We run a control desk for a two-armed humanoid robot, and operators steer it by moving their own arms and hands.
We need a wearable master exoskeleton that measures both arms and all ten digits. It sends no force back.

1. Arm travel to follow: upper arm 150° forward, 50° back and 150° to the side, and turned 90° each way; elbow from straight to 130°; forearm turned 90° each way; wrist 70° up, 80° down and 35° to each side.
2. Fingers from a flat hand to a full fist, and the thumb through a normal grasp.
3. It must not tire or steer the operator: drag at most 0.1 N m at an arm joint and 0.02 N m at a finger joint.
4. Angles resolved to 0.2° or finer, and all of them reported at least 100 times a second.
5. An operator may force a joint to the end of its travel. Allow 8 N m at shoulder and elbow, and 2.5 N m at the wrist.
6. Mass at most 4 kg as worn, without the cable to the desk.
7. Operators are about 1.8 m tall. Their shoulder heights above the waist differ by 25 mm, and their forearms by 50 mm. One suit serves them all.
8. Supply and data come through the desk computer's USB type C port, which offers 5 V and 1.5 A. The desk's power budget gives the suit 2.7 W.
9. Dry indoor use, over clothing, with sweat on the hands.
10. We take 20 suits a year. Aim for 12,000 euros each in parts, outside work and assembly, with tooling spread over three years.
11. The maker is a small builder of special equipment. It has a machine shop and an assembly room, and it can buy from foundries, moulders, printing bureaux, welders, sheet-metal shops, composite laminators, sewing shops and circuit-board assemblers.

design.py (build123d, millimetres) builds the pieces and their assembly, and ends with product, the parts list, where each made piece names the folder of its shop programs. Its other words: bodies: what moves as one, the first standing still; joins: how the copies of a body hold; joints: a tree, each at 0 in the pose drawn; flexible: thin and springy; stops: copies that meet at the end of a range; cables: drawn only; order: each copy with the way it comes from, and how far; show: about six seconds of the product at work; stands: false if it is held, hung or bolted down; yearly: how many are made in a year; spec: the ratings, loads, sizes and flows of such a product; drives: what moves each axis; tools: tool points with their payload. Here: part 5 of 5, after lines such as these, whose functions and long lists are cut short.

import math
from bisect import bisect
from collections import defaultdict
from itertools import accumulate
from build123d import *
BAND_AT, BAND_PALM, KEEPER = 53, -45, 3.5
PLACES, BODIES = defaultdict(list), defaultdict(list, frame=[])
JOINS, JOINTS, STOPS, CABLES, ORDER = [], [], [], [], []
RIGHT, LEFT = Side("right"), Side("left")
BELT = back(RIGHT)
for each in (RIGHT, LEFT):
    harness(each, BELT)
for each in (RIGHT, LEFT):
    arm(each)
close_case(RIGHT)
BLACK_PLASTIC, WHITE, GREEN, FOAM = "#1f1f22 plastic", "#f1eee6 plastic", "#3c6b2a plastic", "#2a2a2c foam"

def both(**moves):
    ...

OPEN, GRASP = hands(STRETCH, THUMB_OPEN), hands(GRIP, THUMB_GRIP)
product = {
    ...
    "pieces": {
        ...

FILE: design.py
        "Plug SH 9": {"bought": "JST SHR-09V-S plug, 9 pins, crimped on its cable", "material": "PA6", "finish": WHITE, "grams": 0.1},
        "Plug PH 5": {"bought": "JST PHR-5 plug, 5 pins, crimped on its cable", "material": "PA6", "finish": WHITE, "grams": 0.3},
        "Tether plug": {"bought": "USB 2.0 type C plug, moulded on its cable", "material": "PVC", "finish": "#c9c7c4 plastic", "grams": 4},
        "Hand plug": {"bought": "inline plug and socket with latch and cable clamps, 4 pins, keyed, 2 A", "material": "PA6", "finish": WHITE, "grams": 1.5},
    },
    "bodies": dict(BODIES),
    # Screws in metal are set with medium thread locker.
    "joins": JOINS,
    "joints": JOINTS,
    "stops": STOPS,  # the main board flags a joint on its stop, but for a closed telescope or a girdle at rest, and the computer then holds the robot's arm
    "tools": [{"on": f"{piece}-1", "at": list((PLACES[piece][0] * Pos(BAND_AT, 0, 0)).position), "payload_kg": 0} for piece in ("Hand plate", "Left hand plate")],
    "drives": [],  # the wearer moves every axis; the suit only measures
    # Supply: a USB type C port of the computer, 5 V, 1.5 A, through a resettable 1.1 A fuse. The suit takes 0.03 A until the computer has configured it
    # and the port's CC line offers 1.5 A, then switches its sensors and hands on and takes 0.54 A. There is no motor, brake or fan.
    # Main board, switched 3.3 V, 0.13 A: six angle sensors and the telescope's track of each arm, each on a black three-core lead and an analogue input.
    # Each hand board, 3.8 V from the main board's converter over the four-core RS-485 bus cable, 3.3 V, 0.22 A: two wrist and fifteen digit sensors, each on a white three-core lead.
    # Every analogue input has a clamp, a pull-down and a filter. No sound signal falls under 0.09 V, so an open lead, which reads 0, is reported as a fault.
    # Every lead is soldered through its sensor board and ends in a keyed JST SH plug; the leads of a digit, or of a wrist, share one.
    # A lead that moves is potted or gripped by a grommet at its sensor, and tied or clipped before its plug.
    # The hold-to-run pedal belongs to the computer.
    "cables": CABLES,
    "order": ORDER,
    "show": [
        {"move": {**both(girdle=30, abduction=80, upper_slide=-45), **OPEN}, "seconds": 2.2},
        {"move": {**both(girdle=0, shoulder=45, abduction=14, twist=20, elbow=5, upper_slide=-35, deviation=14), "left wrist": 25}, "seconds": 2.2},
        {"move": {**GRASP, **both(cuff=-12), "right wrist": 25, "left wrist": 55}, "seconds": 1.4},
        {"move": {**both(shoulder=20, abduction=24, elbow=72, upper_slide=-15, cuff=10), "right forearm": 70, "left forearm": 30}, "seconds": 2.4},
    ],
    "stands": False,  # it is worn
    "spec": {"grams": 3100, "volts": 5, "watts": 2.7},
}
